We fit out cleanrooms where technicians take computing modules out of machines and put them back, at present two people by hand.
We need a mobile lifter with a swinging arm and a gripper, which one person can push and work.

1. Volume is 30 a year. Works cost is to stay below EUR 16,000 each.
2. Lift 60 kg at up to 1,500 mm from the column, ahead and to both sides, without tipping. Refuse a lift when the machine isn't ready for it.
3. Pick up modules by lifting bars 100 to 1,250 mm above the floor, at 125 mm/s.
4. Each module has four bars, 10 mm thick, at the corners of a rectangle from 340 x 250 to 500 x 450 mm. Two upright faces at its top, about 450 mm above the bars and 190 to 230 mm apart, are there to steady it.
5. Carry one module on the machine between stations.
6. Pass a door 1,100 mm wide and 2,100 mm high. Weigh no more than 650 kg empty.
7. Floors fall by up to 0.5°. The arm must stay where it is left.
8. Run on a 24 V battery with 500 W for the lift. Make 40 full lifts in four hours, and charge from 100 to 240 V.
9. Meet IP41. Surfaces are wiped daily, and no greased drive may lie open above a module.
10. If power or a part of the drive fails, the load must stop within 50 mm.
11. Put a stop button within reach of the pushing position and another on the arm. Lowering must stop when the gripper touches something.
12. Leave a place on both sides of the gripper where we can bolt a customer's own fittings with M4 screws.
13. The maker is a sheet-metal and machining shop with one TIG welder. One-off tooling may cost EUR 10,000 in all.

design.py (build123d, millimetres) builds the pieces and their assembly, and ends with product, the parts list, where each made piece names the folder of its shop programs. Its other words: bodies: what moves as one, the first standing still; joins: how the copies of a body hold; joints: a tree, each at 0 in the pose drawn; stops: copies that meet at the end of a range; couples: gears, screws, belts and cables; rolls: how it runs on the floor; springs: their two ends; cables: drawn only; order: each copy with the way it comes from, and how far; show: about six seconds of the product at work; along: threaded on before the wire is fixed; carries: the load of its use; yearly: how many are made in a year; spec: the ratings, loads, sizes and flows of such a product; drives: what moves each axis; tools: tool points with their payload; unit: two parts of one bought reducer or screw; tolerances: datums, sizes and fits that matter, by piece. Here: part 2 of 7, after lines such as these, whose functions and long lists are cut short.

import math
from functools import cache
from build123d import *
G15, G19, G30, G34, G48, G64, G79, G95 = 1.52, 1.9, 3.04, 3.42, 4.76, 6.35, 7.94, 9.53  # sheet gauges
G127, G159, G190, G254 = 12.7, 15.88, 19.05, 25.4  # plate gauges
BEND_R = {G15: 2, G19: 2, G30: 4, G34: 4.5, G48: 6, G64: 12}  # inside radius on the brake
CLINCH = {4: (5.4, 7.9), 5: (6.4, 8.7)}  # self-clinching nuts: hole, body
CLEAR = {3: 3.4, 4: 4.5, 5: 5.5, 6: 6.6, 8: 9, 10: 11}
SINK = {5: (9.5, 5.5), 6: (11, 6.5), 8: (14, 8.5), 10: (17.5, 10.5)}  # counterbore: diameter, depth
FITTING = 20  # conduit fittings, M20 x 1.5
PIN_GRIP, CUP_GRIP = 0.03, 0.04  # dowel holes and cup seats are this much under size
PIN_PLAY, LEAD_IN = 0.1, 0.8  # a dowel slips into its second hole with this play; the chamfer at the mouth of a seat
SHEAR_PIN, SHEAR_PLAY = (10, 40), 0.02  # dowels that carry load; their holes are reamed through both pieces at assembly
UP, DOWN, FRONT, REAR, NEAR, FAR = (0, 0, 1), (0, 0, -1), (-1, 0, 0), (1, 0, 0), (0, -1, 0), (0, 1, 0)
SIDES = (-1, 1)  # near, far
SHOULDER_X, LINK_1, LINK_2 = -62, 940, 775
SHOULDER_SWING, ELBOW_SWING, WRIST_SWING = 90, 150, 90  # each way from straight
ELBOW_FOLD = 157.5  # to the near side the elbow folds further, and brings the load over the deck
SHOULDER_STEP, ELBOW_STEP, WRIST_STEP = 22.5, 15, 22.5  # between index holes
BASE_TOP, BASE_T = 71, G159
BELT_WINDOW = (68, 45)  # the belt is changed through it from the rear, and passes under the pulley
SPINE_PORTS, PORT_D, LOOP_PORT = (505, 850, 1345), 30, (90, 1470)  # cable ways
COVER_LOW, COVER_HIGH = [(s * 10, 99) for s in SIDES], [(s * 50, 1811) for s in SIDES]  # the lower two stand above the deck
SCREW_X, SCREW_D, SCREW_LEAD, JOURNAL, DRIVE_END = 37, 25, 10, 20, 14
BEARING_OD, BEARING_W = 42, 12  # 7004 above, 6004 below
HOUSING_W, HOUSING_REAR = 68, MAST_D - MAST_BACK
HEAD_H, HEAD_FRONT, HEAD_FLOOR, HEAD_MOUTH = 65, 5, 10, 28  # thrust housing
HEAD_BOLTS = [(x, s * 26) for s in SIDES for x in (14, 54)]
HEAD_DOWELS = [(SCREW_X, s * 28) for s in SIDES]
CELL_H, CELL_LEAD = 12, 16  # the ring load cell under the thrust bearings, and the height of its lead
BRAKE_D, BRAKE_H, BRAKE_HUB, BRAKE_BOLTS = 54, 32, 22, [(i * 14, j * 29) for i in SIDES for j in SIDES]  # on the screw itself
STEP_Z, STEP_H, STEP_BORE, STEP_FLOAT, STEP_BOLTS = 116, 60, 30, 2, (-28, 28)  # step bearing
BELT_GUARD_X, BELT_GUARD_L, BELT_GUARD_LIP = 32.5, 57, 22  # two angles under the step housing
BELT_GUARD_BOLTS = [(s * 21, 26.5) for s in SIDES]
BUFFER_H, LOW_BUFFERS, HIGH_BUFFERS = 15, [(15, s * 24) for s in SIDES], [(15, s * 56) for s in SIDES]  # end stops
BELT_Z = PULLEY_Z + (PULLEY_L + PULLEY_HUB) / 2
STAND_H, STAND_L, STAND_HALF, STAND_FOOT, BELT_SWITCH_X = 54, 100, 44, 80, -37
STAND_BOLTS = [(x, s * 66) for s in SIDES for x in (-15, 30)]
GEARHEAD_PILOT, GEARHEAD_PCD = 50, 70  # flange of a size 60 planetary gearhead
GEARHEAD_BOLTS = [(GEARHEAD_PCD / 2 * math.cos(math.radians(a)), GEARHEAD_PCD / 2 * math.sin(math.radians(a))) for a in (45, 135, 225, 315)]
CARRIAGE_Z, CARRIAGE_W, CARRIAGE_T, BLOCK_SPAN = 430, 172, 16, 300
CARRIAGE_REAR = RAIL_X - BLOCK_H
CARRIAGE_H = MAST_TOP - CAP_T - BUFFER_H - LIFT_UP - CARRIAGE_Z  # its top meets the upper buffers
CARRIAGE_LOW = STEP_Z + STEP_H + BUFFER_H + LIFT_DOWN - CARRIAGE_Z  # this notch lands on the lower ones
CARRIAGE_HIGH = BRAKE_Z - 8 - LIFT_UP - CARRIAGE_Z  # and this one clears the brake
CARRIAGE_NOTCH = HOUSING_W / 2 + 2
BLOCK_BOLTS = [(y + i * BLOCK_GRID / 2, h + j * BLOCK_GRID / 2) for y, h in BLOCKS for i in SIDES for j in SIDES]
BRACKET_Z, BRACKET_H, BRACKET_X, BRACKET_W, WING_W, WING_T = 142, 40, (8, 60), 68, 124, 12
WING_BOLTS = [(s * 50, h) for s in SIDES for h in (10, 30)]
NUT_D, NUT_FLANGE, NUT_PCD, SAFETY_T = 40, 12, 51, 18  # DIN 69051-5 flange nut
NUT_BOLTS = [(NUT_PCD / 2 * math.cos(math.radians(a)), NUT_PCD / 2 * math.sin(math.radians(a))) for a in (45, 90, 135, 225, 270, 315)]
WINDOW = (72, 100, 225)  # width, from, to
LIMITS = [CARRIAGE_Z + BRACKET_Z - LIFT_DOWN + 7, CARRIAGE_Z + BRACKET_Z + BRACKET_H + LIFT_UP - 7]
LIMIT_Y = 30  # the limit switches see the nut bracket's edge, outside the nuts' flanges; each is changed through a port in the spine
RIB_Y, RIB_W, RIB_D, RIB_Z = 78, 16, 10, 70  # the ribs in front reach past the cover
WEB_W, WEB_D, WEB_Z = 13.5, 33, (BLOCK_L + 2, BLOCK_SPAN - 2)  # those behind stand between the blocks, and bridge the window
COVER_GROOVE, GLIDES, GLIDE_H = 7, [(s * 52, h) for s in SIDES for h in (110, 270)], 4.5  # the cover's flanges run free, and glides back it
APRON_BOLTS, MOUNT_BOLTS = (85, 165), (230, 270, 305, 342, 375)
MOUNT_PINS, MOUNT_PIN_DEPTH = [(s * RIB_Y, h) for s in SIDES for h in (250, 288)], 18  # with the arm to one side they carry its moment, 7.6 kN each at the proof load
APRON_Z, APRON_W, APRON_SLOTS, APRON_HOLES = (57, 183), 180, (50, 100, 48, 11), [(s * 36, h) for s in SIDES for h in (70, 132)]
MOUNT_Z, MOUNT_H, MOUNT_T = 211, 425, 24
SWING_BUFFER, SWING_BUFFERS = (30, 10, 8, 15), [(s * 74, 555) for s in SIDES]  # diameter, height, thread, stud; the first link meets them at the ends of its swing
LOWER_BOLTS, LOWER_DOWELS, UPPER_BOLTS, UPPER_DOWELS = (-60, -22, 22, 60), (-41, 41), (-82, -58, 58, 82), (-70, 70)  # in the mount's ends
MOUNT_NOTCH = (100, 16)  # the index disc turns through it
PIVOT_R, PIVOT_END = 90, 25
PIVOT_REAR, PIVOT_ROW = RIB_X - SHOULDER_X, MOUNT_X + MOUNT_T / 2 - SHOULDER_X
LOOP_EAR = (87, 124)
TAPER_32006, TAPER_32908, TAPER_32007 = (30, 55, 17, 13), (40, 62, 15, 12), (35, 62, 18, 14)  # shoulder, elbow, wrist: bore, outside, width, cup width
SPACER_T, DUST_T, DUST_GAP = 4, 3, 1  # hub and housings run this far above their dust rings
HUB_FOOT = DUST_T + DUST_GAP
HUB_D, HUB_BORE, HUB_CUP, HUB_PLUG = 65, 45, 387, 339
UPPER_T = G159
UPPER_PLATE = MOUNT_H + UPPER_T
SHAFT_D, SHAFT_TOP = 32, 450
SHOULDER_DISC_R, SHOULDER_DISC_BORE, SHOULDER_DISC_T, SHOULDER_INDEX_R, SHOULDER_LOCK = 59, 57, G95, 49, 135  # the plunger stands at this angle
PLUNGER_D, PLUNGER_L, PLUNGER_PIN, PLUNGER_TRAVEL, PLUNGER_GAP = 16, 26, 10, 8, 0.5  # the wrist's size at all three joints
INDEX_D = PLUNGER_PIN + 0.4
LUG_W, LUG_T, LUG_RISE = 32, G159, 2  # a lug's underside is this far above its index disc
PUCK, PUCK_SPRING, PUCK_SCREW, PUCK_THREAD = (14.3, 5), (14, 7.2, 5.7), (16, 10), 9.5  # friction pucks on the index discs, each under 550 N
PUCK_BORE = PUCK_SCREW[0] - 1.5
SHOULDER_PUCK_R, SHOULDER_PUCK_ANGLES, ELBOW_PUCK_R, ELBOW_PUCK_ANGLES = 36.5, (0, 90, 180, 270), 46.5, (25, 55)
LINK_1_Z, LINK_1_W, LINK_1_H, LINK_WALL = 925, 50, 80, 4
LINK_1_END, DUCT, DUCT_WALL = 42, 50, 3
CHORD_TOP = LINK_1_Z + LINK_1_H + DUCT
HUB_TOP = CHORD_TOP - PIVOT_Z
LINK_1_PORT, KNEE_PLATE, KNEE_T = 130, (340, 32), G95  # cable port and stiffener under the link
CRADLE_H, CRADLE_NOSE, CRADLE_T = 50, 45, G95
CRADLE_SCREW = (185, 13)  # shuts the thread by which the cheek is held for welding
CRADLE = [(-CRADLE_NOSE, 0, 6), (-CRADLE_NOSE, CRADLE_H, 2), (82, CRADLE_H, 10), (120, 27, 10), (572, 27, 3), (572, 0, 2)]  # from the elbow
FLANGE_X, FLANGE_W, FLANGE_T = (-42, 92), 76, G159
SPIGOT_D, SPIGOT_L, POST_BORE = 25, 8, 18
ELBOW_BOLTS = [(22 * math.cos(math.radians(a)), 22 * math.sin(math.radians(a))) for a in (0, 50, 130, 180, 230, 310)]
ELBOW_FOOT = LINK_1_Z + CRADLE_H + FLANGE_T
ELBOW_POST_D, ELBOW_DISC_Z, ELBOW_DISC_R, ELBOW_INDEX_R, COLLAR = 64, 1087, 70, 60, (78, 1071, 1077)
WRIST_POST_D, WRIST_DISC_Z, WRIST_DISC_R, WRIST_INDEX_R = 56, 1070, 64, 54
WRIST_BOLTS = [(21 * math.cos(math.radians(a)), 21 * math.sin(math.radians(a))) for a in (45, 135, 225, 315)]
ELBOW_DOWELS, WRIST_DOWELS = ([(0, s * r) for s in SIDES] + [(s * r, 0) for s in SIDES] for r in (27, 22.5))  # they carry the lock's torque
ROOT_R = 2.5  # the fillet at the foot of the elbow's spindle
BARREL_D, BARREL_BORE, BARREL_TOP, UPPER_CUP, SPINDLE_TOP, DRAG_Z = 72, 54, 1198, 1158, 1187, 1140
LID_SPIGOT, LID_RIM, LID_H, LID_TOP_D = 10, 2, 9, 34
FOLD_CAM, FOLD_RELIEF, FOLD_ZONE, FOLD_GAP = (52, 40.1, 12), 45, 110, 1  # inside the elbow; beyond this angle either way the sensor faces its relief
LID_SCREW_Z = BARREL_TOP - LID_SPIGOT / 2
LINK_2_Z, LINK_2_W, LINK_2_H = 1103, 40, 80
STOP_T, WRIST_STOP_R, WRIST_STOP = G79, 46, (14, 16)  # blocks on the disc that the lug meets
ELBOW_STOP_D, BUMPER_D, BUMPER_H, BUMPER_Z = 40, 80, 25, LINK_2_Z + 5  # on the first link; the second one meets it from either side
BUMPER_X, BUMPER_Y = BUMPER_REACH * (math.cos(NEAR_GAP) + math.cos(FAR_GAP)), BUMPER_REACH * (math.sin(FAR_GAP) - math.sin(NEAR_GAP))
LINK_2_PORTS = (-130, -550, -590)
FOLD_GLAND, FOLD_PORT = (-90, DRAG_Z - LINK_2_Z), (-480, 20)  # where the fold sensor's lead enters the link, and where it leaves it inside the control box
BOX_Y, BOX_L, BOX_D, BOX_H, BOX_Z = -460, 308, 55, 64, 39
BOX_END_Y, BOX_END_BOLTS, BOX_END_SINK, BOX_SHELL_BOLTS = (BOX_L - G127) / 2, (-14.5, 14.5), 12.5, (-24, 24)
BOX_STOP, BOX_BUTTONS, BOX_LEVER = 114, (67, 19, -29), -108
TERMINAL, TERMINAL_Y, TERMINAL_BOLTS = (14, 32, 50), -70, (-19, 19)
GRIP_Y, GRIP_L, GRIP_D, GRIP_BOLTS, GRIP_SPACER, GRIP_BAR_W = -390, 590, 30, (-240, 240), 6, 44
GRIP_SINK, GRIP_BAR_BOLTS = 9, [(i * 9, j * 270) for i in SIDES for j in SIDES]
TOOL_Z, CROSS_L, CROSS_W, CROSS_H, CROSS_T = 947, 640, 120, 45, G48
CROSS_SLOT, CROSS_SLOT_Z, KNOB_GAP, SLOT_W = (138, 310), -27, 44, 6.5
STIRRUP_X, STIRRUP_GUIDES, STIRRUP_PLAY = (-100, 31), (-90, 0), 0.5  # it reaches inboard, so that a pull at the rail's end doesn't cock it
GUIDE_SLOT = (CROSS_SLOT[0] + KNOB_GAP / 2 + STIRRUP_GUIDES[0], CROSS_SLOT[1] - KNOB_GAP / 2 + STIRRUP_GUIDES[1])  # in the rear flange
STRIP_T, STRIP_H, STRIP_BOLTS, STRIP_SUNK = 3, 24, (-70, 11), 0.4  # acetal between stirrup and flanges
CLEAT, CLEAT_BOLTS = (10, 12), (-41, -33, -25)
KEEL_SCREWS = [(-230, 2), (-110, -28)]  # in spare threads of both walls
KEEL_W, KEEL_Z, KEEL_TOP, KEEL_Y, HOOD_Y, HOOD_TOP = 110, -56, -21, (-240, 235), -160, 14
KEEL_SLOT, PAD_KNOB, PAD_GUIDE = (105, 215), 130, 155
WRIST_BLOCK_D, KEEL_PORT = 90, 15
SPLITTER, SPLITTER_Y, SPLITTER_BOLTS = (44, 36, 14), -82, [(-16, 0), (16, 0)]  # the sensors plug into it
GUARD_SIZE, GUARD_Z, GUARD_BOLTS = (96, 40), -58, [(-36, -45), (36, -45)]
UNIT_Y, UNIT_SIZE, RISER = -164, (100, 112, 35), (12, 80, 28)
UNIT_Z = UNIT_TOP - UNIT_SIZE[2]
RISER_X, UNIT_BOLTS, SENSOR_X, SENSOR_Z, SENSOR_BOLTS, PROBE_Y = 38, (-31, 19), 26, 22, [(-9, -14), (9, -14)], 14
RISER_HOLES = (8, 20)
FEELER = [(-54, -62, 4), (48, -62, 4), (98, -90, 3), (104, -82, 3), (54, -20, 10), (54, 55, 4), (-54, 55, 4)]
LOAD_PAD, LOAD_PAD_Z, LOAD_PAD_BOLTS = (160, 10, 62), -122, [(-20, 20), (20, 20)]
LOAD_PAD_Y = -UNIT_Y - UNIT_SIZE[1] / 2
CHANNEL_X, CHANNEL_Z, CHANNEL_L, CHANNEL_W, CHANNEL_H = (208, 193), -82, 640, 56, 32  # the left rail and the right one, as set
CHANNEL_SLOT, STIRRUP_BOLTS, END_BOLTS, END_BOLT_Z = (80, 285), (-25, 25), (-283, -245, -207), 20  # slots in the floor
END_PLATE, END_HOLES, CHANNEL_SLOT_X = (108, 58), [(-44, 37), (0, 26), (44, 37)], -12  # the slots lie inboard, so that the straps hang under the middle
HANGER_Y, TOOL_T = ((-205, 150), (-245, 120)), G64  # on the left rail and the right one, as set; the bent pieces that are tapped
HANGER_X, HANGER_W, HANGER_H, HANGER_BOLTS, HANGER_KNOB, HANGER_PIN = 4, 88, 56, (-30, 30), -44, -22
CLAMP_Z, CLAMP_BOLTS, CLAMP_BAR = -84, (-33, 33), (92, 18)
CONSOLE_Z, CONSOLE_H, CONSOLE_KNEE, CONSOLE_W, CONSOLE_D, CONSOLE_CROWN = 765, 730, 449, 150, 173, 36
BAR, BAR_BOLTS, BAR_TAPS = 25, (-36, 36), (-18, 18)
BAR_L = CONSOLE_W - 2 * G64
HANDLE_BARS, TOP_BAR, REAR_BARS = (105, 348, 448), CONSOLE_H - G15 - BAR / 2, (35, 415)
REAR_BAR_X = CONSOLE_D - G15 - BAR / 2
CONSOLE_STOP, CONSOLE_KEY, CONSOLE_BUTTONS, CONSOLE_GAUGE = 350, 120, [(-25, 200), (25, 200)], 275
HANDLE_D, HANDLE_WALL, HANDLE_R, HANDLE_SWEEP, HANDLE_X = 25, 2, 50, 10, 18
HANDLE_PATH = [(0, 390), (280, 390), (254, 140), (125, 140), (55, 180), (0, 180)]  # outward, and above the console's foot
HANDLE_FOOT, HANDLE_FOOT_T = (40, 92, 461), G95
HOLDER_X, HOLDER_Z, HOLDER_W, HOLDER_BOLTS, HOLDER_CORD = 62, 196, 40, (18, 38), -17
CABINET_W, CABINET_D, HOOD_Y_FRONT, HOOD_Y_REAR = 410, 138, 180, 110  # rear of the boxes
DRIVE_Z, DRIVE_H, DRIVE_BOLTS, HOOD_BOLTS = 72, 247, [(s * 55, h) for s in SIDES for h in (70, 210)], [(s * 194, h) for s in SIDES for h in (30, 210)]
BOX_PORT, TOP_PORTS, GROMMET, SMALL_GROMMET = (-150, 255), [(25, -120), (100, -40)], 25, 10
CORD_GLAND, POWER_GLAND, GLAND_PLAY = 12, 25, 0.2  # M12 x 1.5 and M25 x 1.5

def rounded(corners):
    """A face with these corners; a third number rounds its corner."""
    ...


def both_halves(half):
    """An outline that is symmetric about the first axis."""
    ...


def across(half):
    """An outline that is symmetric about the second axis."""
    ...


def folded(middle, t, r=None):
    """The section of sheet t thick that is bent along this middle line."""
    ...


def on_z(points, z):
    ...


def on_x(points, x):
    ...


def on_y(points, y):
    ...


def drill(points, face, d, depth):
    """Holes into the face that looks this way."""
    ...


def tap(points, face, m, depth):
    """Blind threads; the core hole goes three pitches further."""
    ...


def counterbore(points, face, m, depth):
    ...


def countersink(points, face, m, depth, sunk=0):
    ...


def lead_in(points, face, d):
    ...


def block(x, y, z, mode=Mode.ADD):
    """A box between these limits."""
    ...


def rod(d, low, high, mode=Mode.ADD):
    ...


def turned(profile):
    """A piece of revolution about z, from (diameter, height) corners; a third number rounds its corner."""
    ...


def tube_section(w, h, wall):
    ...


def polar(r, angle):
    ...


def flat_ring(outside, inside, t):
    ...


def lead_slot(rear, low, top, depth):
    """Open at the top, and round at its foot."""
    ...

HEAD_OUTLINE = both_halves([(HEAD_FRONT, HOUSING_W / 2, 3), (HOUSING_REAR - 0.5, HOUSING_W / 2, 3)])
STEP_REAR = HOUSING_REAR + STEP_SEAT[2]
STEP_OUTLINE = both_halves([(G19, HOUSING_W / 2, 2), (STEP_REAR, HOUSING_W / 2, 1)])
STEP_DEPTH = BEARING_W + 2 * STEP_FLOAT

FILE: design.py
def make_thrust_housing():
    with BuildPart() as housing:
        extrude(rounded(HEAD_OUTLINE), HEAD_H)
        drill([(SCREW_X, 0, HEAD_H)], UP, BEARING_OD, HEAD_H - HEAD_FLOOR)
        lead_in([(SCREW_X, 0, HEAD_H)], UP, BEARING_OD)
        drill([(SCREW_X, 0, HEAD_H)], UP, HEAD_MOUTH, HEAD_H)
        lead_slot(HOUSING_REAR, CELL_LEAD, HEAD_H, HOUSING_REAR - SCREW_X)
        tap(on_z(HEAD_BOLTS, HEAD_H), UP, 5, 13)
        drill(on_z(HEAD_DOWELS, HEAD_H), UP, 5 - PIN_GRIP, 8)
        tap([(SCREW_X + x, y, 0) for x, y in BRAKE_BOLTS], DOWN, 4, 10)
    return housing.part


WAVE_ROOM, WAVE_PRESS = 0.7, 0.1  # a wave washer takes up the play under the cap
SLEEVE = (BEARING_OD - 0.1, 36, HEAD_H - HEAD_FLOOR - CELL_H - 2 * BEARING_W - WAVE_ROOM)
SHIM = (26, JOURNAL + 0.05, 1)  # the pack is chosen at assembly, so that a feeler gauge finds 0.3 +-0.05 in the brake's gap
SCREW_SPACER = (SCREW_D, JOURNAL + 0.1, HEAD_FLOOR + CELL_H + BRAKE_H - BRAKE_HUB - SHIM[2])


def make_bearing_sleeve():
    d, bore, h = SLEEVE
    return turned([(bore, 0), (d - 1, 0), (d, 0.5), (d, h), (bore, h)])


def make_screw_spacer():
    """Between the brake's hub and the shims under the inner rings."""
    return flat_ring(*SCREW_SPACER)


def make_step_housing():
    with BuildPart() as housing:
        extrude(rounded(STEP_OUTLINE), STEP_H)
        drill([(SCREW_X, 0, 0)], DOWN, STEP_BORE, STEP_H)
        drill([(SCREW_X, 0, 0)], DOWN, BEARING_OD, STEP_DEPTH)
        lead_in([(SCREW_X, 0, 0)], DOWN, BEARING_OD)
        tap([(STEP_REAR, y, STEP_H / 2) for y in STEP_BOLTS], REAR, 6, 14)
        tap([(G19, y, h + BASE_TOP - STEP_Z) for y, h in COVER_LOW], FRONT, 4, 8)
        tap(on_z(LOW_BUFFERS, STEP_H), UP, 4, 12)
        tap([(BELT_GUARD_X + x, s * y, 0) for s in SIDES for x, y in BELT_GUARD_BOLTS], DOWN, 4, 8)
    return housing.part


def make_belt_guard():
    """Heights from the floor. It shuts the way from the mast's slot to the pulley."""
    t, y = G15, (HOUSING_W + G15) / 2
    with BuildPart() as guard:
        with BuildSketch(Plane.YZ):
            add(folded([(y, BASE_TOP + 1), (y, STEP_Z - t / 2), (BELT_GUARD_LIP, STEP_Z - t / 2)], t))
        extrude(amount=BELT_GUARD_L / 2, both=True)
        drill(on_z(BELT_GUARD_BOLTS, STEP_Z), UP, CLEAR[4], t)
    return guard.part


def make_motor_stand():
    t = G48
    with BuildPart() as stand:
        with BuildSketch(Plane.YZ):
            add(folded(across([(-STAND_FOOT, t / 2), (-STAND_HALF, t / 2), (-STAND_HALF, STAND_H - t / 2)]), t))
        extrude(amount=STAND_L / 2, both=True)
        with BuildSketch():
            with Locations(*STAND_BOLTS):
                SlotCenterToCenter(6, CLEAR[6])  # to tension the belt
        extrude(amount=t, mode=Mode.SUBTRACT)
        drill([(0, 0, STAND_H)], UP, GEARHEAD_PILOT + 0.3, t)
        drill(on_z(GEARHEAD_BOLTS, STAND_H), UP, CLEAR[5], t)
        drill([(BELT_SWITCH_X, STAND_HALF + t / 2, BELT_Z - BASE_TOP)], FAR, 12, t)
    return stand.part


# ================================================================ carriage and shoulder
def make_carriage():
    w, notch, (window, low, high), rib = CARRIAGE_W / 2, CARRIAGE_NOTCH, WINDOW, RIB_Y - RIB_W / 2
    with BuildPart() as carriage:
        with BuildSketch(Plane.YZ):
            add(rounded(across([(notch, CARRIAGE_LOW, 5.6), (notch, 0), (w, 0), (w, CARRIAGE_H), (notch, CARRIAGE_H), (notch, CARRIAGE_HIGH, 5.6)])))
            add(rounded(across([(window / 2, low, 5.6), (window / 2, high, 5.6)])), mode=Mode.SUBTRACT)
        extrude(amount=CARRIAGE_T)
        for s in SIDES:
            block((-RIB_D, 0), (s * rib, s * w), (RIB_Z, CARRIAGE_H))
            block((CARRIAGE_T, CARRIAGE_T + WEB_D), (s * (w - WEB_W), s * w), WEB_Z)
            block((0, COVER_GROOVE), (s * (rib - COVER_GROOVE), s * rib), (0, CARRIAGE_H), Mode.SUBTRACT)
        for d, depth in ((CLEAR[6], CARRIAGE_T), SINK[6]):
            drill(on_x(BLOCK_BOLTS + [(y, BRACKET_Z + h) for y, h in WING_BOLTS], -RIB_D), FRONT, d, RIB_D + depth)
        tap([(-RIB_D, s * RIB_Y, h) for s in SIDES for h in MOUNT_BOLTS], FRONT, 8, RIB_D + CARRIAGE_T + 1)
        drill(on_x(MOUNT_PINS, -RIB_D), FRONT, SHEAR_PIN[0] - PIN_GRIP, MOUNT_PIN_DEPTH + 3)
        tap([(-RIB_D, s * RIB_Y, h) for s in SIDES for h in APRON_BOLTS], FRONT, 6, 14)
        tap(on_x(GLIDES, 0), FRONT, 4, 10)
    return carriage.part


WING_X = CARRIAGE_REAR - SCREW_X
BRACKET_OUTLINE = both_halves([(BRACKET_X[0] - SCREW_X, BRACKET_W / 2 - 4, 3), (WING_X, BRACKET_W / 2 - 4, 5.6), (WING_X, WING_W / 2, 1), (WING_X + WING_T, WING_W / 2, 2),
                               (WING_X + WING_T, BRACKET_W / 2, 5.6), (BRACKET_X[1] - SCREW_X, BRACKET_W / 2, 3)])


def make_nut_bracket():
    """About the screw's axis. Its nose goes through the carriage's window, and its wings bear on the rear face; they are tightened last, with the nut run up to the thrust bearings."""
    with BuildPart() as bracket:
        extrude(rounded(BRACKET_OUTLINE), BRACKET_H)
        drill([(0, 0, BRACKET_H)], UP, NUT_D, BRACKET_H)
        lead_in([(0, 0, 0)], DOWN, NUT_D)
        tap(on_z(NUT_BOLTS, 0), DOWN, 6, 17)
        drill(on_x(WING_BOLTS, WING_X), FRONT, 6, WING_T)
    return bracket.part


def make_apron():
    y, z, length, width = APRON_SLOTS
    with BuildPart() as apron:
        with BuildSketch(Plane.YZ):
            add(rounded(across([(APRON_W / 2, h, 3) for h in APRON_Z])))
            with Locations((-y, z), (y, z)):
                SlotOverall(length, width, rotation=90, mode=Mode.SUBTRACT)
        extrude(amount=G79)
        drill([(0, s * RIB_Y, h) for s in SIDES for h in APRON_BOLTS], FRONT, CLEAR[6], G79)
        drill(on_x(APRON_HOLES, 0), FRONT, CLEAR[4], G79)
    return apron.part


def make_shoulder_mount():
    """Both ends are milled square in one set-up, so that the pivot plates stand parallel."""
    width, depth = MOUNT_NOTCH
    with BuildPart() as mount:
        block((0, MOUNT_T), (-APRON_W / 2, APRON_W / 2), (0, MOUNT_H))
        with BuildSketch(Plane.YZ):
            add(rounded(across([(width / 2, MOUNT_H + 10), (width / 2, MOUNT_H - depth, 5.6)])))
        extrude(amount=MOUNT_T, mode=Mode.SUBTRACT)
        counterbore([(0, s * RIB_Y, h - MOUNT_Z) for s in SIDES for h in MOUNT_BOLTS], FRONT, 8, MOUNT_T)
        drill([(0, y, h - MOUNT_Z) for y, h in MOUNT_PINS], FRONT, SHEAR_PIN[0] + SHEAR_PLAY, MOUNT_T)
        tap([(0, y, h - MOUNT_Z) for y, h in SWING_BUFFERS], FRONT, SWING_BUFFER[2], SWING_BUFFER[3] + 2)
        for z, face, bolts, dowels in ((0, DOWN, LOWER_BOLTS, LOWER_DOWELS), (MOUNT_H, UP, UPPER_BOLTS, UPPER_DOWELS)):
            tap([(MOUNT_T / 2, y, z) for y in bolts], face, 8, 20)
            drill([(MOUNT_T / 2, y, z) for y in dowels], face, 8 - PIN_GRIP, 16)
    return mount.part


def make_lower_pivot_plate():
    with BuildPart() as plate:
        with BuildSketch():
            Circle(PIVOT_R)
            with Locations((PIVOT_REAR + PIVOT_R, 0)):
                Rectangle(2 * PIVOT_R, 2 * PIVOT_R, mode=Mode.SUBTRACT)
        extrude(amount=G190)
        drill([(0, 0, G190)], UP, PIVOT_END, G190)
        lead_in([(0, 0, G190)], UP, PIVOT_END)
        drill([(PIVOT_ROW, y, G190) for y in LOWER_BOLTS], UP, CLEAR[8], G190)
        drill([(PIVOT_ROW, y, G190) for y in LOWER_DOWELS], UP, 8 + PIN_PLAY, G190)
    return plate.part


SHOULDER_PUCKS, ELBOW_PUCKS = [polar(SHOULDER_PUCK_R, a) for a in SHOULDER_PUCK_ANGLES], [polar(ELBOW_PUCK_R, a) for a in ELBOW_PUCK_ANGLES]


def puck_holes(points, t):
    """The core hole guides puck and springs; above them is the thread of the screw that sets them."""
    drill(on_z(points, t), UP, PUCK_BORE, t)
    drill(on_z(points, t), UP, PUCK_SCREW[0], PUCK_THREAD)


def make_upper_pivot_plate():
    """Carries the shoulder's plunger and friction pucks, and covers the index disc that turns under it."""
    (x, y), r = LOOP_EAR, PIVOT_R
    with BuildPart() as plate:
        with BuildSketch():
            Circle(r)
            with Locations((r, 0)):
                Rectangle(2 * r, 2 * r, mode=Mode.SUBTRACT)
            add(rounded([(0, -r), (PIVOT_REAR, -r, 2), (PIVOT_REAR, y - 19, 4), (x + 19, y - 19, 10), (x + 19, y + 19, 10), (25, y + 19, 20), (25, r, 6), (0, r)]))
        extrude(amount=UPPER_T)
        drill([(0, 0, UPPER_T)], UP, PIVOT_END, UPPER_T)
        lead_in([(0, 0, 0)], DOWN, PIVOT_END)
        drill([(x, y, UPPER_T)], UP, FITTING, UPPER_T)
        drill([(PIVOT_ROW, y, UPPER_T) for y in UPPER_BOLTS], UP, CLEAR[8], UPPER_T)
        drill([(PIVOT_ROW, y, UPPER_T) for y in UPPER_DOWELS], UP, 8 + PIN_PLAY, UPPER_T)
        drill([(*polar(SHOULDER_INDEX_R, SHOULDER_LOCK), UPPER_T)], UP, PLUNGER_D, UPPER_T)
        puck_holes(SHOULDER_PUCKS, UPPER_T)
    return plate.part


SHAFT_FOOT, SHAFT_NUT = 0.5 - G190, HUB_CUP + TAPER_32006[2]
SHAFT_END, SHAFT_THREAD = PIVOT_END - 0.03, 22
SHAFT_LOW = [(SHAFT_END - 1.6, SHAFT_FOOT), (SHAFT_END, SHAFT_FOOT + 0.8), (SHAFT_END, 0), (29, 0), (30, 0.5), (30, 24), (SHAFT_D, 26)]
SHAFT_NECK = UPPER_PLATE - 2.5  # M20 x 1 above it: a nut ties the upper plate down against the pucks' springs
SHAFT_HIGH = [(SHAFT_D, HUB_CUP - 5), (30, HUB_CUP - 3), (30, SHAFT_NUT + 11), (28, SHAFT_NUT + 12), (SHAFT_END, SHAFT_NUT + 12), (SHAFT_END, SHAFT_NECK - 0.8), (SHAFT_END - 1.6, SHAFT_NECK),
              (JOURNAL, SHAFT_NECK), (JOURNAL, SHAFT_TOP - 0.6), (JOURNAL - 1.2, SHAFT_TOP)]


def make_shoulder_shaft():
    with BuildPart() as shaft:
        add(turned([(0, SHAFT_FOOT), *SHAFT_LOW, *SHAFT_HIGH, (0, SHAFT_TOP)]))  # M30 x 1.5 above the upper cone
        tap([(0, 0, SHAFT_FOOT)], DOWN, 10, SHAFT_THREAD)
    return shaft.part


def seat(mouth, floor, d, bore):
    """A bearing cup's seat with its lead-in, from its mouth to the bore behind it."""
    lead = math.copysign(LEAD_IN, floor - mouth)
    return [(d + 2 * LEAD_IN, mouth), (d, mouth + lead), (d, floor), (bore, floor)]


HUB_LOW = seat(HUB_FOOT, SPACER_T + TAPER_32006[2], TAPER_32006[1] - CUP_GRIP, HUB_BORE)
HUB_HIGH = seat(HUB_TOP, HUB_CUP, TAPER_32006[1] - CUP_GRIP, HUB_BORE)


def make_shoulder_hub():
    """Its seats are bored after the link is welded on."""
    with BuildPart() as hub:
        add(turned([(HUB_D, HUB_FOOT), *HUB_LOW, *HUB_HIGH[::-1], (HUB_D, HUB_TOP)]))
        drill([(0, -HUB_D / 2, HUB_PLUG)], NEAR, 12, HUB_D / 2)  # the bearings are greased through it
    return hub.part


SHOULDER_SPACER, ELBOW_SPACER, WRIST_SPACER = (38, 30.1, SPACER_T), (52, 40.1, SPACER_T), (44, 35.1, SPACER_T)


def make_shoulder_spacer():
    return flat_ring(*SHOULDER_SPACER)


def make_shoulder_dust_ring():
    return flat_ring(HUB_D, SHOULDER_SPACER[0] + 0.3, DUST_T)


def make_shoulder_disc():
    """Welded from below to hub and top chord; the upper cup and its nut go in through its bore."""
    holes = [polar(SHOULDER_INDEX_R, SHOULDER_LOCK - SHOULDER_SWING + k * SHOULDER_STEP) for k in range(round(2 * SHOULDER_SWING / SHOULDER_STEP) + 1)]
    with BuildPart() as disc:
        add(flat_ring(2 * SHOULDER_DISC_R, SHOULDER_DISC_BORE, SHOULDER_DISC_T))
        drill(on_z(holes, SHOULDER_DISC_T), UP, INDEX_D, SHOULDER_DISC_T)
    return disc.part


# ================================================================ first link
COPE_1 = math.sqrt((HUB_D / 2) ** 2 - (LINK_1_W / 2) ** 2)  # where the tube's sides meet the hub


def make_first_link_tube():
    with BuildPart() as tube:
        with BuildSketch(Plane.YZ.offset(LINK_1_END - LINK_1)):
            with Locations((0, LINK_1_H / 2)):
                add(tube_section(LINK_1_W, LINK_1_H, LINK_WALL))
        extrude(amount=LINK_1 - LINK_1_END - COPE_1 - 1)
        drill([(0, 0, LINK_1_H)], UP, HUB_D, LINK_1_H)
        drill([(-LINK_1_PORT, 0, 0)], DOWN, FITTING, LINK_WALL)
    return tube.part


DUCT_END = LINK_1_END - 4 - LINK_1


def make_top_chord():
    with BuildPart() as tube:
        with BuildSketch(Plane.YZ.offset(DUCT_END)):
            add(tube_section(DUCT, DUCT, DUCT_WALL))
        extrude(amount=-DUCT_END - COPE_1 - 1)
        drill([(0, 0, DUCT / 2)], UP, HUB_D, DUCT)
    return tube.part


def make_knee_plate():
    (length, depth), root = KNEE_PLATE, math.sqrt((HUB_D / 2) ** 2 - (LINK_1_W / 2 - KNEE_T) ** 2)
    with BuildPart() as plate:
        with BuildSketch(Plane.XZ):
            add(rounded([(-root, 0), (-length, 0), (-length, -5, 2), (-root, -depth)]))
        extrude(amount=KNEE_T / 2, both=True)
    return plate.part


def make_cradle_cheek():
    with BuildPart() as cheek:
        with BuildSketch(Plane.XZ):
            add(rounded(CRADLE))
        extrude(amount=CRADLE_T / 2, both=True)
        drill(on_y([CRADLE_SCREW], -CRADLE_T / 2), NEAR, 5, CRADLE_T)
    return cheek.part


def make_cradle_end():
    with BuildPart() as plate:
        with BuildSketch(Plane.YZ):
            add(rounded(across([(LINK_1_W / 2, 4, 1), (LINK_1_W / 2, CRADLE_H, 1)])))
        extrude(amount=G48)
    return plate.part


def make_elbow_flange():
    (nose, tail), w, fork = FLANGE_X, FLANGE_W / 2, LINK_1_W / 2 + 0.2
    with BuildPart() as flange:
        extrude(rounded(both_halves([(nose, w, 20), (tail, w, 4), (tail, fork), (LINK_1_END, fork)])), FLANGE_T)
        drill([(0, 0, FLANGE_T)], UP, SPIGOT_D, FLANGE_T)
        lead_in([(0, 0, FLANGE_T)], UP, SPIGOT_D)
        drill(on_z(ELBOW_BOLTS, FLANGE_T), UP, CLEAR[8], FLANGE_T)
    return flange.part


# ================================================================ elbow, wrist, second link
def post_foot(d):
    spigot = SPIGOT_D - 0.04
    return [(spigot - 1.6, -SPIGOT_L), (spigot, 0.8 - SPIGOT_L), (spigot, 0), (d - 1, 0), (d, 0.5)]


def post_head(d, foot, disc, spindle, root=0):
    """The spindle: seats for two cones, and a thread of 1.5 pitch above them."""
    return [(d, disc - foot - 0.5), (d - 1, disc - foot), (spindle, disc - foot, root), (spindle, SPINDLE_TOP - foot - 1), (spindle - 2, SPINDLE_TOP - foot)]


def post(profile, shoulder, bolts, dowels):
    low, high = profile[0][1], profile[-1][1]
    with BuildPart() as piece:
        add(turned([(POST_BORE, low), *profile, (POST_BORE, high)]))
        lead_in([(0, 0, low)], DOWN, POST_BORE)  # easy on the harness
        lead_in([(0, 0, high)], UP, POST_BORE)
        tap(on_z(bolts, 0), DOWN, 8, 20)
        drill(on_z(dowels, shoulder), UP, 5 - PIN_GRIP, 8)
    return piece.part


ELBOW_COLLAR = [(d, z - ELBOW_FOOT) for d, z in ((ELBOW_POST_D, COLLAR[1]), COLLAR[:2], COLLAR[::2], (ELBOW_POST_D, COLLAR[2]))]
ELBOW_HEAD = post_head(ELBOW_POST_D, ELBOW_FOOT, ELBOW_DISC_Z, TAPER_32908[0], ROOT_R)
WRIST_HEAD = post_head(WRIST_POST_D, TOOL_Z, WRIST_DISC_Z, TAPER_32007[0])


def make_elbow_post():
    """Hardened to 30 HRC, with its spindle ground."""
    return post(post_foot(ELBOW_POST_D) + ELBOW_COLLAR + ELBOW_HEAD, ELBOW_DISC_Z - ELBOW_FOOT, ELBOW_BOLTS, ELBOW_DOWELS)


def make_wrist_post():
    return post(post_foot(WRIST_POST_D) + WRIST_HEAD, WRIST_DISC_Z - TOOL_Z, WRIST_BOLTS, WRIST_DOWELS)


def index_disc(r, bore, holes, dowels):
    with BuildPart() as disc:
        add(flat_ring(2 * r, bore + 0.2, G64))
        drill(on_z(holes, G64), UP, INDEX_D, G64)
        drill(on_z(dowels, G64), UP, 5 + PIN_PLAY, G64)
    return disc.part


def make_elbow_disc():
    holes = [polar(ELBOW_INDEX_R, a) for a in (*range(-ELBOW_SWING, ELBOW_SWING, ELBOW_STEP), ELBOW_FOLD)]
    return index_disc(ELBOW_DISC_R, TAPER_32908[0] + 2 * ROOT_R, holes, ELBOW_DOWELS)


def make_wrist_disc():
    holes = [polar(WRIST_INDEX_R, 270 - WRIST_SWING + k * WRIST_STEP) for k in range(round(2 * WRIST_SWING / WRIST_STEP) + 1)]
    return index_disc(WRIST_DISC_R, TAPER_32007[0], holes, WRIST_DOWELS)


def make_elbow_stop():
    """Stands on the top chord, and carries the bumper."""
    with BuildPart() as piece:
        rod(ELBOW_STOP_D, 0, BUMPER_Z - CHORD_TOP)
        tap([(0, BUMPER_Y, BUMPER_Z - CHORD_TOP)], UP, 10, 23)
    return piece.part


def make_wrist_stop():
    with BuildPart() as piece:
        with BuildSketch():
            RectangleRounded(*WRIST_STOP, 1)
        extrude(amount=STOP_T)
    return piece.part


def make_elbow_spacer():
    return flat_ring(*ELBOW_SPACER)


def make_wrist_spacer():
    return flat_ring(*WRIST_SPACER)


def make_elbow_dust_ring():
    return flat_ring(BARREL_D - 1, ELBOW_SPACER[0] + 0.3, DUST_T)


def make_wrist_dust_ring():
    return flat_ring(BARREL_D - 1, WRIST_SPACER[0] + 0.3, DUST_T)


def barrel_seats(disc, bearing):
    """The two cup seats, from the housing's lower end."""
    foot, d = disc + G64 + HUB_FOOT, bearing[1] - CUP_GRIP
    return seat(0, SPACER_T - HUB_FOOT + bearing[2], d, BARREL_BORE), seat(BARREL_TOP - foot, UPPER_CUP - foot, d, BARREL_BORE)

def barrel(disc, bearing):
    low, high = barrel_seats(disc, bearing)
    with BuildPart() as housing:
        add(turned([(BARREL_D, 0), *low, *high[::-1], (BARREL_D, high[0][1])]))
        drill([(BARREL_D / 2, 0, DRAG_Z - disc - G64 - HUB_FOOT)], REAR, 8, BARREL_D / 2)  # M8 x 1 for the elbow's fold sensor, M8 for the wrist's drag screw
        drill([(BARREL_D / 2, 0, LID_SCREW_Z - disc - G64 - HUB_FOOT)], REAR, 4, BARREL_D / 2)
    return housing.part


def make_elbow_housing():
    return barrel(ELBOW_DISC_Z, TAPER_32908)


def make_wrist_housing():
    return barrel(WRIST_DISC_Z, TAPER_32007)


LID_FIT = TAPER_32007[1] - 0.12
LID_LOW = [(LID_FIT - 2, -LID_SPIGOT), (LID_FIT, 1 - LID_SPIGOT), (LID_FIT, 0), (BARREL_D, 0)]
LID_HIGH = [(BARREL_D, LID_RIM - 0.5), (BARREL_D - 1, LID_RIM), (BARREL_D - 16, LID_RIM), (LID_TOP_D, LID_H)]


def make_joint_cap():
    return turned([(FITTING, -LID_SPIGOT), *LID_LOW, *LID_HIGH, (FITTING, LID_H)])


def lug(r, outline, pucks=()):
    with BuildPart() as piece:
        with BuildSketch():
            add(rounded(outline))
            Circle(BARREL_D / 2, mode=Mode.SUBTRACT)
        extrude(amount=LUG_T)
        drill([(0, r, LUG_T)], UP, PLUNGER_D, LUG_T)
        if pucks:
            puck_holes(pucks, LUG_T)
    return piece.part


def make_elbow_lug():
    """It runs on round the housing, and carries the friction pucks."""
    w, end, side = LUG_W / 2, ELBOW_INDEX_R + 14, ELBOW_PUCK_R + 11.5
    return lug(ELBOW_INDEX_R, [(-w, 0), (0, 0), (0, 5), (side, 5, 10), (side, 30, 12), (w, end, 12), (-w, end, 12)], ELBOW_PUCKS)


def make_wrist_lug():
    return lug(WRIST_INDEX_R, across([(LUG_W / 2, 0), (LUG_W / 2, WRIST_INDEX_R + 14, 12)]))


def fold_cam_outline():
    """The relief's middle lies along y, where the sensor would stand with the elbow shut."""
    d, half = FOLD_CAM[0], 180 - FOLD_ZONE
    with BuildSketch() as outline:
        Circle(d / 2)
        add(rounded([(0, 0), polar(2 * d, 90 - half), (0, 2 * d), polar(2 * d, 90 + half)]), mode=Mode.SUBTRACT)
        Circle(FOLD_RELIEF / 2)
        fillet([v for v in outline.vertices() if abs(math.hypot(v.X, v.Y) - FOLD_RELIEF / 2) < 0.01], 3.2)
    return outline.sketch.face()


def make_fold_cam():
    d, bore, h = FOLD_CAM
    with BuildPart() as cam:
        extrude(fold_cam_outline(), h)
        drill([(0, 0, h)], UP, bore, h)
        drill([(0, -d / 2, h / 2)], NEAR, 4, d / 2)
    return cam.part


COPE_2 = math.sqrt((BARREL_D / 2) ** 2 - (LINK_2_W / 2) ** 2)


def make_second_link_tube():
    with BuildPart() as tube:
        with BuildSketch(Plane.XZ.offset(COPE_2 + 1)):
            with Locations((0, LINK_2_H / 2)):
                add(tube_section(LINK_2_W, LINK_2_H, LINK_WALL))
        extrude(amount=LINK_2 - 2 * COPE_2 - 2)
        drill([(0, 0, LINK_2_H), (0, -LINK_2, LINK_2_H)], UP, BARREL_D, LINK_2_H)
        drill([(0, y, LINK_2_H) for y in LINK_2_PORTS], UP, FITTING, LINK_WALL)
        drill([(-LINK_2_W / 2, BOX_Y + s * BOX_END_Y, BOX_Z + z) for s in SIDES for z in BOX_END_BOLTS], FRONT, 4, LINK_WALL)
        drill([(-LINK_2_W / 2, BOX_Y + TERMINAL_Y, BOX_Z + z) for z in TERMINAL_BOLTS], FRONT, 4, LINK_WALL)
        drill([(x, GRIP_Y + y, 0) for x, y in GRIP_BAR_BOLTS], DOWN, 4, LINK_WALL)
        drill(on_x([FOLD_GLAND], LINK_2_W / 2), REAR, CORD_GLAND, LINK_WALL)
        drill(on_x([FOLD_PORT], -LINK_2_W / 2), FRONT, SMALL_GROMMET, LINK_WALL)
    return tube.part


def box_end(port):
    """From the link's side face."""
    h = BOX_H / 2 - G15
    with BuildPart() as end:
        with BuildSketch(Plane.XZ):
            add(rounded(both_halves([(0, h, 0.5), (G15 - BOX_D, h, BEND_R[G15] + 0.2)])))
        extrude(amount=G127 / 2, both=True)
        for d, depth in ((CLEAR[4], BOX_D - G15), (8, BOX_END_SINK)):
            drill([(G15 - BOX_D, 0, z) for z in BOX_END_BOLTS], FRONT, d, depth)
        tap([(G15 - BOX_D, 0, z) for z in BOX_SHELL_BOLTS], FRONT, 3, 8)
        if port:
            drill([(-BOX_D / 2, G127 / 2, 0)], FAR, FITTING, G127)
    return end.part


def make_control_box_end():
    return box_end(False)


def make_control_box_inlet():
    return box_end(True)


def make_control_box_shell():
    t = G15
    with BuildPart() as shell:
        with BuildSketch(Plane.XZ):
            add(folded(both_halves([(0, (BOX_H - t) / 2), (t / 2 - BOX_D, (BOX_H - t) / 2)]), t))
        extrude(amount=BOX_L / 2, both=True)
        drill([(-BOX_D, y, 0) for y in BOX_BUTTONS], FRONT, 22.3, t)
        drill([(-BOX_D, y, 0) for y in (BOX_STOP, BOX_LEVER)], FRONT, 16.3, t)
        drill([(-BOX_D, s * BOX_END_Y, z) for s in SIDES for z in BOX_SHELL_BOLTS], FRONT, CLEAR[3], t)
    return shell.part


def make_grip_bar():
    with BuildPart() as bar:
        with BuildSketch():
            RectangleRounded(GRIP_BAR_W, GRIP_L + 20, 5)
        extrude(amount=G95)
        drill([(0, y, G95) for y in GRIP_BOLTS], UP, 6, G95)
        drill(on_z(GRIP_BAR_BOLTS, G95), UP, CLEAR[4], G95)
    return bar.part


def make_grip():
    with BuildPart() as grip:
        with BuildSketch(Plane.XZ):
            Circle(GRIP_D / 2)
        extrude(amount=GRIP_L / 2, both=True)
        for d, depth in ((CLEAR[6], GRIP_D), (SINK[6][0], GRIP_SINK)):
            drill([(0, y, -GRIP_D / 2) for y in GRIP_BOLTS], DOWN, d, depth)
    return grip.part


# ================================================================ tool
def make_crossbar():
    t, w = CROSS_T, (CROSS_W - CROSS_T) / 2
    with BuildPart() as bar:
        with BuildSketch(Plane.YZ):
            add(folded(across([(-w, -CROSS_H), (-w, -t / 2)]), t))
        extrude(amount=CROSS_L / 2, both=True)
        for (start, end), reach in ((CROSS_SLOT, CROSS_W), (GUIDE_SLOT, -CROSS_W)):
            with BuildSketch(Plane.XZ):
                with Locations(*[(s * (start + end) / 2, CROSS_SLOT_Z) for s in SIDES]):
                    SlotCenterToCenter(end - start, SLOT_W)
            extrude(amount=reach, mode=Mode.SUBTRACT)
        drill([(0, 0, 0)], UP, SPIGOT_D + 0.3, t)
        drill(on_z(WRIST_BOLTS, 0), UP, CLEAR[8], t)
    return bar.part


def make_crossbar_end():
    r = BEND_R[CROSS_T] + CROSS_T
    with BuildPart() as end:
        with BuildSketch(Plane.YZ):
            add(rounded(across([(CROSS_W / 2, -CROSS_H, 3), (CROSS_W / 2, 0, r)])))
        extrude(amount=G64 / 2, both=True)
    return end.part


CLEAT_X, CLEAT_Y = KEEL_W / 2 - G34 - CLEAT[0] / 2, -(CROSS_W + CLEAT[1]) / 2


def make_keel_cleat():
    """Welded to the crossbar's front; it ties the keel's wall where that is slotted."""
    w, l = CLEAT
    with BuildPart() as cleat:
        block((-w / 2, w / 2), (-l / 2, l / 2), (-CROSS_H, KEEL_TOP))
        drill([(w / 2, 0, z) for z in CLEAT_BOLTS], REAR, 3, w)
    return cleat.part


WRIST_BLOCK_H = -CROSS_T - (KEEL_Z + G34)
WRIST_SEAT = seat(WRIST_BLOCK_H, WRIST_BLOCK_H - 5, SPIGOT_D, POST_BORE)


def make_wrist_block():
    d, h = WRIST_BLOCK_D, WRIST_BLOCK_H
    with BuildPart() as piece:
        add(turned([(POST_BORE, 0), (d, 0), (d, h), *WRIST_SEAT]))
        drill(on_z(WRIST_BOLTS, h), UP, CLEAR[8], h)
    return piece.part


def make_keel():
    t, w, (front, rear) = G34, (KEEL_W - G34) / 2, KEEL_Y
    with BuildPart() as keel:
        with BuildSketch(Plane.XZ.offset(-front)):
            add(folded(across([(-w, HOOD_TOP), (-w, KEEL_Z + t / 2)]), t))
        extrude(amount=front - rear)
        with BuildSketch(Plane.YZ):
            add(rounded([(front, KEEL_Z - 5), (front, HOOD_TOP, 2.5), (HOOD_Y, HOOD_TOP, 2.5), (HOOD_Y, KEEL_TOP, 1), (rear, KEEL_TOP, 6), (rear, KEEL_Z - 5)]))
        extrude(amount=KEEL_W, both=True, mode=Mode.INTERSECT)
        for s in SIDES:  # the crossbar's flanges pass whole
            block((-KEEL_W, KEEL_W), (s * (CROSS_W / 2 - CROSS_T - 0.5), s * (CROSS_W / 2 + 0.5)), (-CROSS_H - 0.5, 0), Mode.SUBTRACT)
        drill([(KEEL_W / 2, CLEAT_Y, z) for z in CLEAT_BOLTS], REAR, CLEAR[3], KEEL_W)
        for s in SIDES:
            drill(on_x(KEEL_SCREWS, s * KEEL_W / 2), (s, 0, 0), 4, t)
        drill([(x, SPLITTER_Y + y, KEEL_Z) for x, y in SPLITTER_BOLTS], DOWN, 4, t)
        with BuildSketch(Plane.XY.offset(KEEL_Z)):
            with Locations((0, sum(KEEL_SLOT) / 2)):
                SlotCenterToCenter(KEEL_SLOT[1] - KEEL_SLOT[0], SLOT_W, rotation=90)
        extrude(amount=t, mode=Mode.SUBTRACT)
        drill([(0, 0, KEEL_Z)], DOWN, KEEL_PORT, t)
        drill(on_z(WRIST_BOLTS, KEEL_Z), DOWN, CLEAR[8], t)
        drill([(s * RISER_X, UNIT_Y + y, KEEL_Z) for s in SIDES for y in UNIT_BOLTS], DOWN, CLEAR[5], t)
    return keel.part


def make_keel_hood():
    t, front = G19, KEEL_Y[0] - G19 / 2
    with BuildPart() as hood:
        with BuildSketch(Plane.YZ):
            add(folded([(front, KEEL_Z), (front, HOOD_TOP + t / 2), (HOOD_Y + t / 2, HOOD_TOP + t / 2), (HOOD_Y + t / 2, KEEL_TOP + 1.5)], t))
        extrude(amount=KEEL_W / 2, both=True)
        drill(on_y(GUARD_BOLTS, KEEL_Y[0] - t), NEAR, CLEAR[4], t)
    return hood.part


def make_guard():
    w, h = GUARD_SIZE[0] / 2, GUARD_SIZE[1] / 2
    with BuildPart() as guard:
        with BuildSketch(Plane.XZ):
            add(rounded(across([(w - 16, -h, 6), (w, -2, 6), (w, h, 6)])))
        extrude(amount=G48)
        drill([(x, 0, z - GUARD_Z) for x, z in GUARD_BOLTS], FAR, CLEAR[4], G48)
    return guard.part


def make_riser():
    w, l, h = RISER
    with BuildPart() as riser:
        block((-w / 2, w / 2), (sum(UNIT_BOLTS) / 2 - l / 2, sum(UNIT_BOLTS) / 2 + l / 2), (0, h))
        drill([(0, y, h) for y in UNIT_BOLTS], UP, CLEAR[5], h)
        drill([(w / 2, sum(UNIT_BOLTS) / 2, z) for z in RISER_HOLES], REAR, CLEAR[6], w)
    return riser.part


def make_sensor_block():
    w, l, h = UNIT_SIZE
    with BuildPart() as piece:
        block((-w / 2, w / 2), (-l / 2, l / 2), (0, h))
        drill([(s * RISER_X, y, h) for s in SIDES for y in UNIT_BOLTS], UP, CLEAR[5], h)
        drill([(s * SENSOR_X, -l / 2, SENSOR_Z) for s in SIDES], NEAR, 12.5, 52)
        drill([(s * (SENSOR_X - 6), -14, h) for s in SIDES], UP, 16, 22)  # the sensors' leads leave upward
        tap([(s * SENSOR_X + x, -l / 2, SENSOR_Z + z) for s in SIDES for x, z in SENSOR_BOLTS], NEAR, 3, 8)
        drill([(0, PROBE_Y, 0)], DOWN, 12, h)
        tap([(x, l / 2, LOAD_PAD_Z + z - UNIT_Z) for x, z in LOAD_PAD_BOLTS], FAR, 5, 9)
    return piece.part


def make_feeler_plate():
    with BuildPart() as plate:
        extrude(rounded(FEELER), G64)
        drill([(s * RISER_X, y, G64) for s in SIDES for y in UNIT_BOLTS], UP, CLEAR[5], G64)
        drill([(0, PROBE_Y, G64)], UP, 13, G64)
    return plate.part


def make_load_pad():
    w, t, h = LOAD_PAD
    with BuildPart() as pad:
        with BuildSketch(Plane.XZ):
            RectangleRounded(w, h, 8)
        extrude(amount=-t)
        countersink(on_y(LOAD_PAD_BOLTS, t), FAR, 5, t)
    return pad.part


def make_pad_slide():
    t, y, z = TOOL_T, LOAD_PAD_Y + TOOL_T / 2, KEEL_Z - TOOL_T / 2
    with BuildPart() as slide:
        with BuildSketch(Plane.YZ):
            add(folded([(y, LOAD_PAD_Z), (y, z), (PAD_GUIDE + 15, z)], t))
        extrude(amount=KEEL_W / 2, both=True)
        drill([(0, PAD_KNOB, KEEL_Z)], UP, 6, t)
        drill([(0, PAD_GUIDE, KEEL_Z)], UP, 5, t)
        drill([(x, LOAD_PAD_Y, LOAD_PAD_Z + z) for x, z in LOAD_PAD_BOLTS], NEAR, 5, t)
    return slide.part


def make_strap_rail():
    """The right one; turned half round, it is the left one."""
    t, w = G30, (CHANNEL_W - G30) / 2
    with BuildPart() as rail:
        with BuildSketch(Plane.XZ):
            add(folded(across([(-w, CHANNEL_H), (-w, t / 2)]), t))
        extrude(amount=CHANNEL_L / 2, both=True)
        with BuildSketch(Plane.YZ):
            add(rounded(across([(CHANNEL_L / 2, -5), (CHANNEL_L / 2, CHANNEL_H, 8)])))
        extrude(amount=CHANNEL_W, both=True, mode=Mode.INTERSECT)
        with BuildSketch():
            with Locations(*[(CHANNEL_SLOT_X, s * sum(CHANNEL_SLOT) / 2) for s in SIDES]):
                SlotCenterToCenter(CHANNEL_SLOT[1] - CHANNEL_SLOT[0], CLEAR[5], rotation=90)
        extrude(amount=t, mode=Mode.SUBTRACT)
        drill([(0, y, 0) for y in STIRRUP_BOLTS], DOWN, CLEAR[6], t)
        drill([(CHANNEL_W / 2, s * y, END_BOLT_Z) for s in SIDES for y in END_BOLTS], REAR, CLEAR[4], CHANNEL_W)
    return rail.part


STIRRUP_Y = (CROSS_W - STIRRUP_PLAY) / 2 - CROSS_T - STRIP_T  # the knobs draw it against the crossbar's front flange
KNOB_HOLES = [s * KNOB_GAP / 2 for s in SIDES]


def make_stirrup():
    """The right one; turned half round, it is the left one, so both uprights have all the threads."""
    t, floor, (inner, outer), top, low = TOOL_T, CHANNEL_Z + G30, STIRRUP_X, CROSS_SLOT_Z + 15, CROSS_SLOT_Z - STRIP_H / 2
    with BuildPart() as stirrup:
        with BuildSketch(Plane.YZ):
            add(folded(across([(t / 2 - STIRRUP_Y, top), (t / 2 - STIRRUP_Y, floor + t / 2)]), t))
        extrude(amount=-inner, both=True)
        with BuildSketch(Plane.XZ):
            add(rounded([(-18, floor - 5), (18, floor - 5), (18, -CROSS_H, 4), (outer, low, 4), (outer, top, 4), (inner, top, 4), (inner, low, 4), (-18, -CROSS_H, 4)]))
        extrude(amount=CROSS_W, both=True, mode=Mode.INTERSECT)
        for m, places in ((6, KNOB_HOLES), (5, STIRRUP_GUIDES), (3, STRIP_BOLTS)):
            drill([(x, STIRRUP_Y, CROSS_SLOT_Z) for x in places], FAR, m, 2 * STIRRUP_Y)
        drill([(0, y, floor) for y in STIRRUP_BOLTS], DOWN, 6, t)
    return stirrup.part


def make_slide_strip():
    with BuildPart() as strip:
        with BuildSketch(Plane.XZ):
            add(rounded(both_halves([(x, STRIP_H / 2, 3) for x in STIRRUP_X])))
        extrude(amount=-STRIP_T)
        drill([(x, STRIP_T, 0) for x in (*KNOB_HOLES, *STIRRUP_GUIDES)], FAR, CLEAR[6], STRIP_T)
        countersink([(x, STRIP_T, 0) for x in STRIP_BOLTS], FAR, 3, STRIP_T, STRIP_SUNK)
    return strip.part


def make_rail_end_plate():
    w, h = END_PLATE
    with BuildPart() as plate:
        with BuildSketch(Plane.YZ):
            with Locations((0, h / 2 - 12)):
                RectangleRounded(w, h, 6)
        extrude(amount=G30 / 2, both=True)
        drill([(G30 / 2, y - END_BOLTS[1], 0) for y in END_BOLTS], REAR, CLEAR[4], G30)
        drill(on_x(END_HOLES, G30 / 2), REAR, CLEAR[4], G30)
    return plate.part


def make_hanger():
    t = TOOL_T
    with BuildPart() as hanger:
        with BuildSketch(Plane.XZ):
            add(folded([(-CHANNEL_W / 2, -t / 2), (HANGER_X + t / 2, -t / 2), (HANGER_X + t / 2, -HANGER_H)], t))
        extrude(amount=HANGER_W / 2, both=True)
        drill([(CHANNEL_SLOT_X, y, 0) for y in HANGER_BOLTS], UP, 5, t)
        drill([(HANGER_X + t, 0, HANGER_KNOB)], REAR, 6, t)
        drill([(HANGER_X + t, 0, HANGER_PIN)], REAR, 6 - PIN_GRIP, t)
    return hanger.part


def make_strap_plate():
    """About the clamp bar. The slots take up the 10 mm that the straps' stitching may stray; a pin in the upper one keeps the plate upright."""
    with BuildPart() as plate:
        with BuildSketch(Plane.YZ):
            add(rounded(across([(HANGER_W / 2, -17, 6), (HANGER_W / 2, HANGER_PIN + 10 - CLAMP_Z, 6)])))
            with Locations(*[(0, z - CLAMP_Z - 5) for z in (HANGER_KNOB, HANGER_PIN)]):
                SlotCenterToCenter(10, SLOT_W, rotation=90, mode=Mode.SUBTRACT)
        extrude(amount=G48)
        drill([(0, y, 0) for y in CLAMP_BOLTS], FRONT, 5, G48)
    return plate.part


def make_clamp_bar():
    with BuildPart() as bar:
        with BuildSketch(Plane.YZ):
            RectangleRounded(*CLAMP_BAR, 6)
        extrude(amount=G64)
        drill([(0, y, 0) for y in CLAMP_BOLTS], FRONT, CLEAR[5], G64)
    return bar.part


# ================================================================ console, handles, boxes; x from the spine's rear face
CONSOLE_SCREWS = [(BAR / 2, TOP_BAR)] + [(REAR_BAR_X, h) for h in REAR_BARS]


def make_console_side():
    with BuildPart() as side:
        with BuildSketch(Plane.XZ):
            add(rounded([(0, 0), (CONSOLE_D, 0, 3), (CONSOLE_D, CONSOLE_KNEE, 3), (CONSOLE_CROWN, CONSOLE_H, 3), (0, CONSOLE_H)]))
        extrude(amount=G64 / 2, both=True)
        drill(on_y(CONSOLE_SCREWS + [(BAR / 2, h) for h in HANDLE_BARS], G64 / 2), FAR, CLEAR[6], G64)
        drill([(HOLDER_X, G64 / 2, HOLDER_Z + h) for h in HOLDER_BOLTS], FAR, 4, G64)
    return side.part


def make_console_bar():
    half = BAR / 2
    with BuildPart() as bar:
        block((-half, half), (-BAR_L / 2, BAR_L / 2), (-half, half))
        for s in SIDES:
            tap([(0, s * BAR_L / 2, 0)], (0, s, 0), 6, 16)
        drill([(half, y, 0) for y in BAR_BOLTS], REAR, CLEAR[6], BAR)
        tap([(half, y, 0) for y in BAR_TAPS], REAR, 5, 12)
        tap([(0, 0, half)], UP, 5, 12)
    return bar.part


def make_console_cover():
    t = G15
    with BuildPart() as cover:
        with BuildSketch(Plane.XZ):
            add(folded([(0.5, t / 2), (CONSOLE_D - t / 2, t / 2), (CONSOLE_D - t / 2, CONSOLE_KNEE), (CONSOLE_CROWN - t / 2, CONSOLE_H - t / 2), (0.5, CONSOLE_H - t / 2)], t))
        extrude(amount=BAR_L / 2 - 0.3, both=True)
        drill([(CONSOLE_D, y, h) for y in BAR_TAPS for h in REAR_BARS], REAR, CLEAR[5], t)
        drill([(BAR / 2, 0, CONSOLE_H)], UP, CLEAR[5], t)
        drill([(CONSOLE_D, 0, CONSOLE_STOP)], REAR, 16.3, t)
        drill(on_x(CONSOLE_BUTTONS + [(0, CONSOLE_KEY)], CONSOLE_D), REAR, 22.3, t)
        drill([(CONSOLE_D, 0, CONSOLE_GAUGE)], REAR, 52.4, t)
    return cover.part


def make_handle():
    """In the plane of x and z; its ends stand in the foot's holes."""
    with BuildPart() as handle:
        with BuildLine(Plane.XZ) as path:
            FilletPolyline(*HANDLE_PATH, radius=HANDLE_R)
        with BuildSketch(Plane.YZ):
            with Locations((0, HANDLE_PATH[0][1])):
                Circle(HANDLE_D / 2)
                Circle(HANDLE_D / 2 - HANDLE_WALL, mode=Mode.SUBTRACT)
        sweep(path=path.wire())
    return handle.part


def make_handle_foot():
    (w, low, high), t = HANDLE_FOOT, HANDLE_FOOT_T
    with BuildPart() as foot:
        with BuildSketch(Plane.XZ):
            add(rounded([(0, low, 5), (w, low, 5), (w, high, 5), (0, high, 5)]))
        extrude(amount=t / 2, both=True)
        drill([(HANDLE_X + 2, t / 2, HANDLE_PATH[k][1]) for k in (0, -1)], FAR, HANDLE_D + 2.2, t)
        drill([(BAR / 2, t / 2, h) for h in HANDLE_BARS], FAR, CLEAR[6], t)
    return foot.part


def make_pendant_holder():
    t = G15
    with BuildPart() as holder:
        with BuildSketch(Plane.YZ):
            add(folded([(-t / 2, 50), (-t / 2, t / 2), (-32, t / 2), (-32, 14)], t))
        extrude(amount=HOLDER_W / 2, both=True)
        drill([(0, 0, h) for h in HOLDER_BOLTS], FAR, CLEAR[4], t)
        with BuildSketch(Plane.XY.offset(-1)):
            with Locations((0, HOLDER_CORD - 10)):
                SlotCenterToCenter(20, 12, rotation=90)
        extrude(amount=20, mode=Mode.SUBTRACT)
    return holder.part


def make_drive_wall():
    w, notch = CABINET_W / 2, BELT_WINDOW[0] / 2
    with BuildPart() as wall:
        with BuildSketch(Plane.YZ):
            add(rounded(across([(notch, BELT_WINDOW[1], 6), (notch, 0, 1), (w, 0, 3), (w, DRIVE_H, 3)])))
        extrude(amount=G30)
        drill(on_x(DRIVE_BOLTS, G30), REAR, CLEAR[5], G30)
        drill(on_x(HOOD_BOLTS, G30), REAR, CLINCH[4][0], G30)
        drill([(G30, LIMIT_Y, LIMITS[0] - DRIVE_Z)], REAR, PORT_D, G30)
    return wall.part


def make_drive_hood():
    """Its sides fall back to let the castors swing."""
    t = G15
    with BuildPart() as hood:
        extrude(folded(both_halves([(G30 + t / 2, CABINET_W / 2), (G30 + t / 2, HOOD_Y_FRONT), (CABINET_D - t / 2, HOOD_Y_REAR)]), t), DRIVE_H)
        drill(on_x(HOOD_BOLTS, G30 + t), REAR, CLEAR[4], t)
    return hood.part


def make_hood_wing():
    """Shuts the corner between the hood and the battery box, where a hand could reach the belt."""
    with BuildPart() as wing:
        with BuildSketch():
            add(rounded([(G30, CABINET_W / 2, 1), (G30, HOOD_Y_FRONT - 2, 1), (CABINET_D, HOOD_Y_REAR - 2, 1), (CABINET_D, CABINET_W / 2, 3)]))
        extrude(amount=G15 / 2, both=True)
    return wing.part
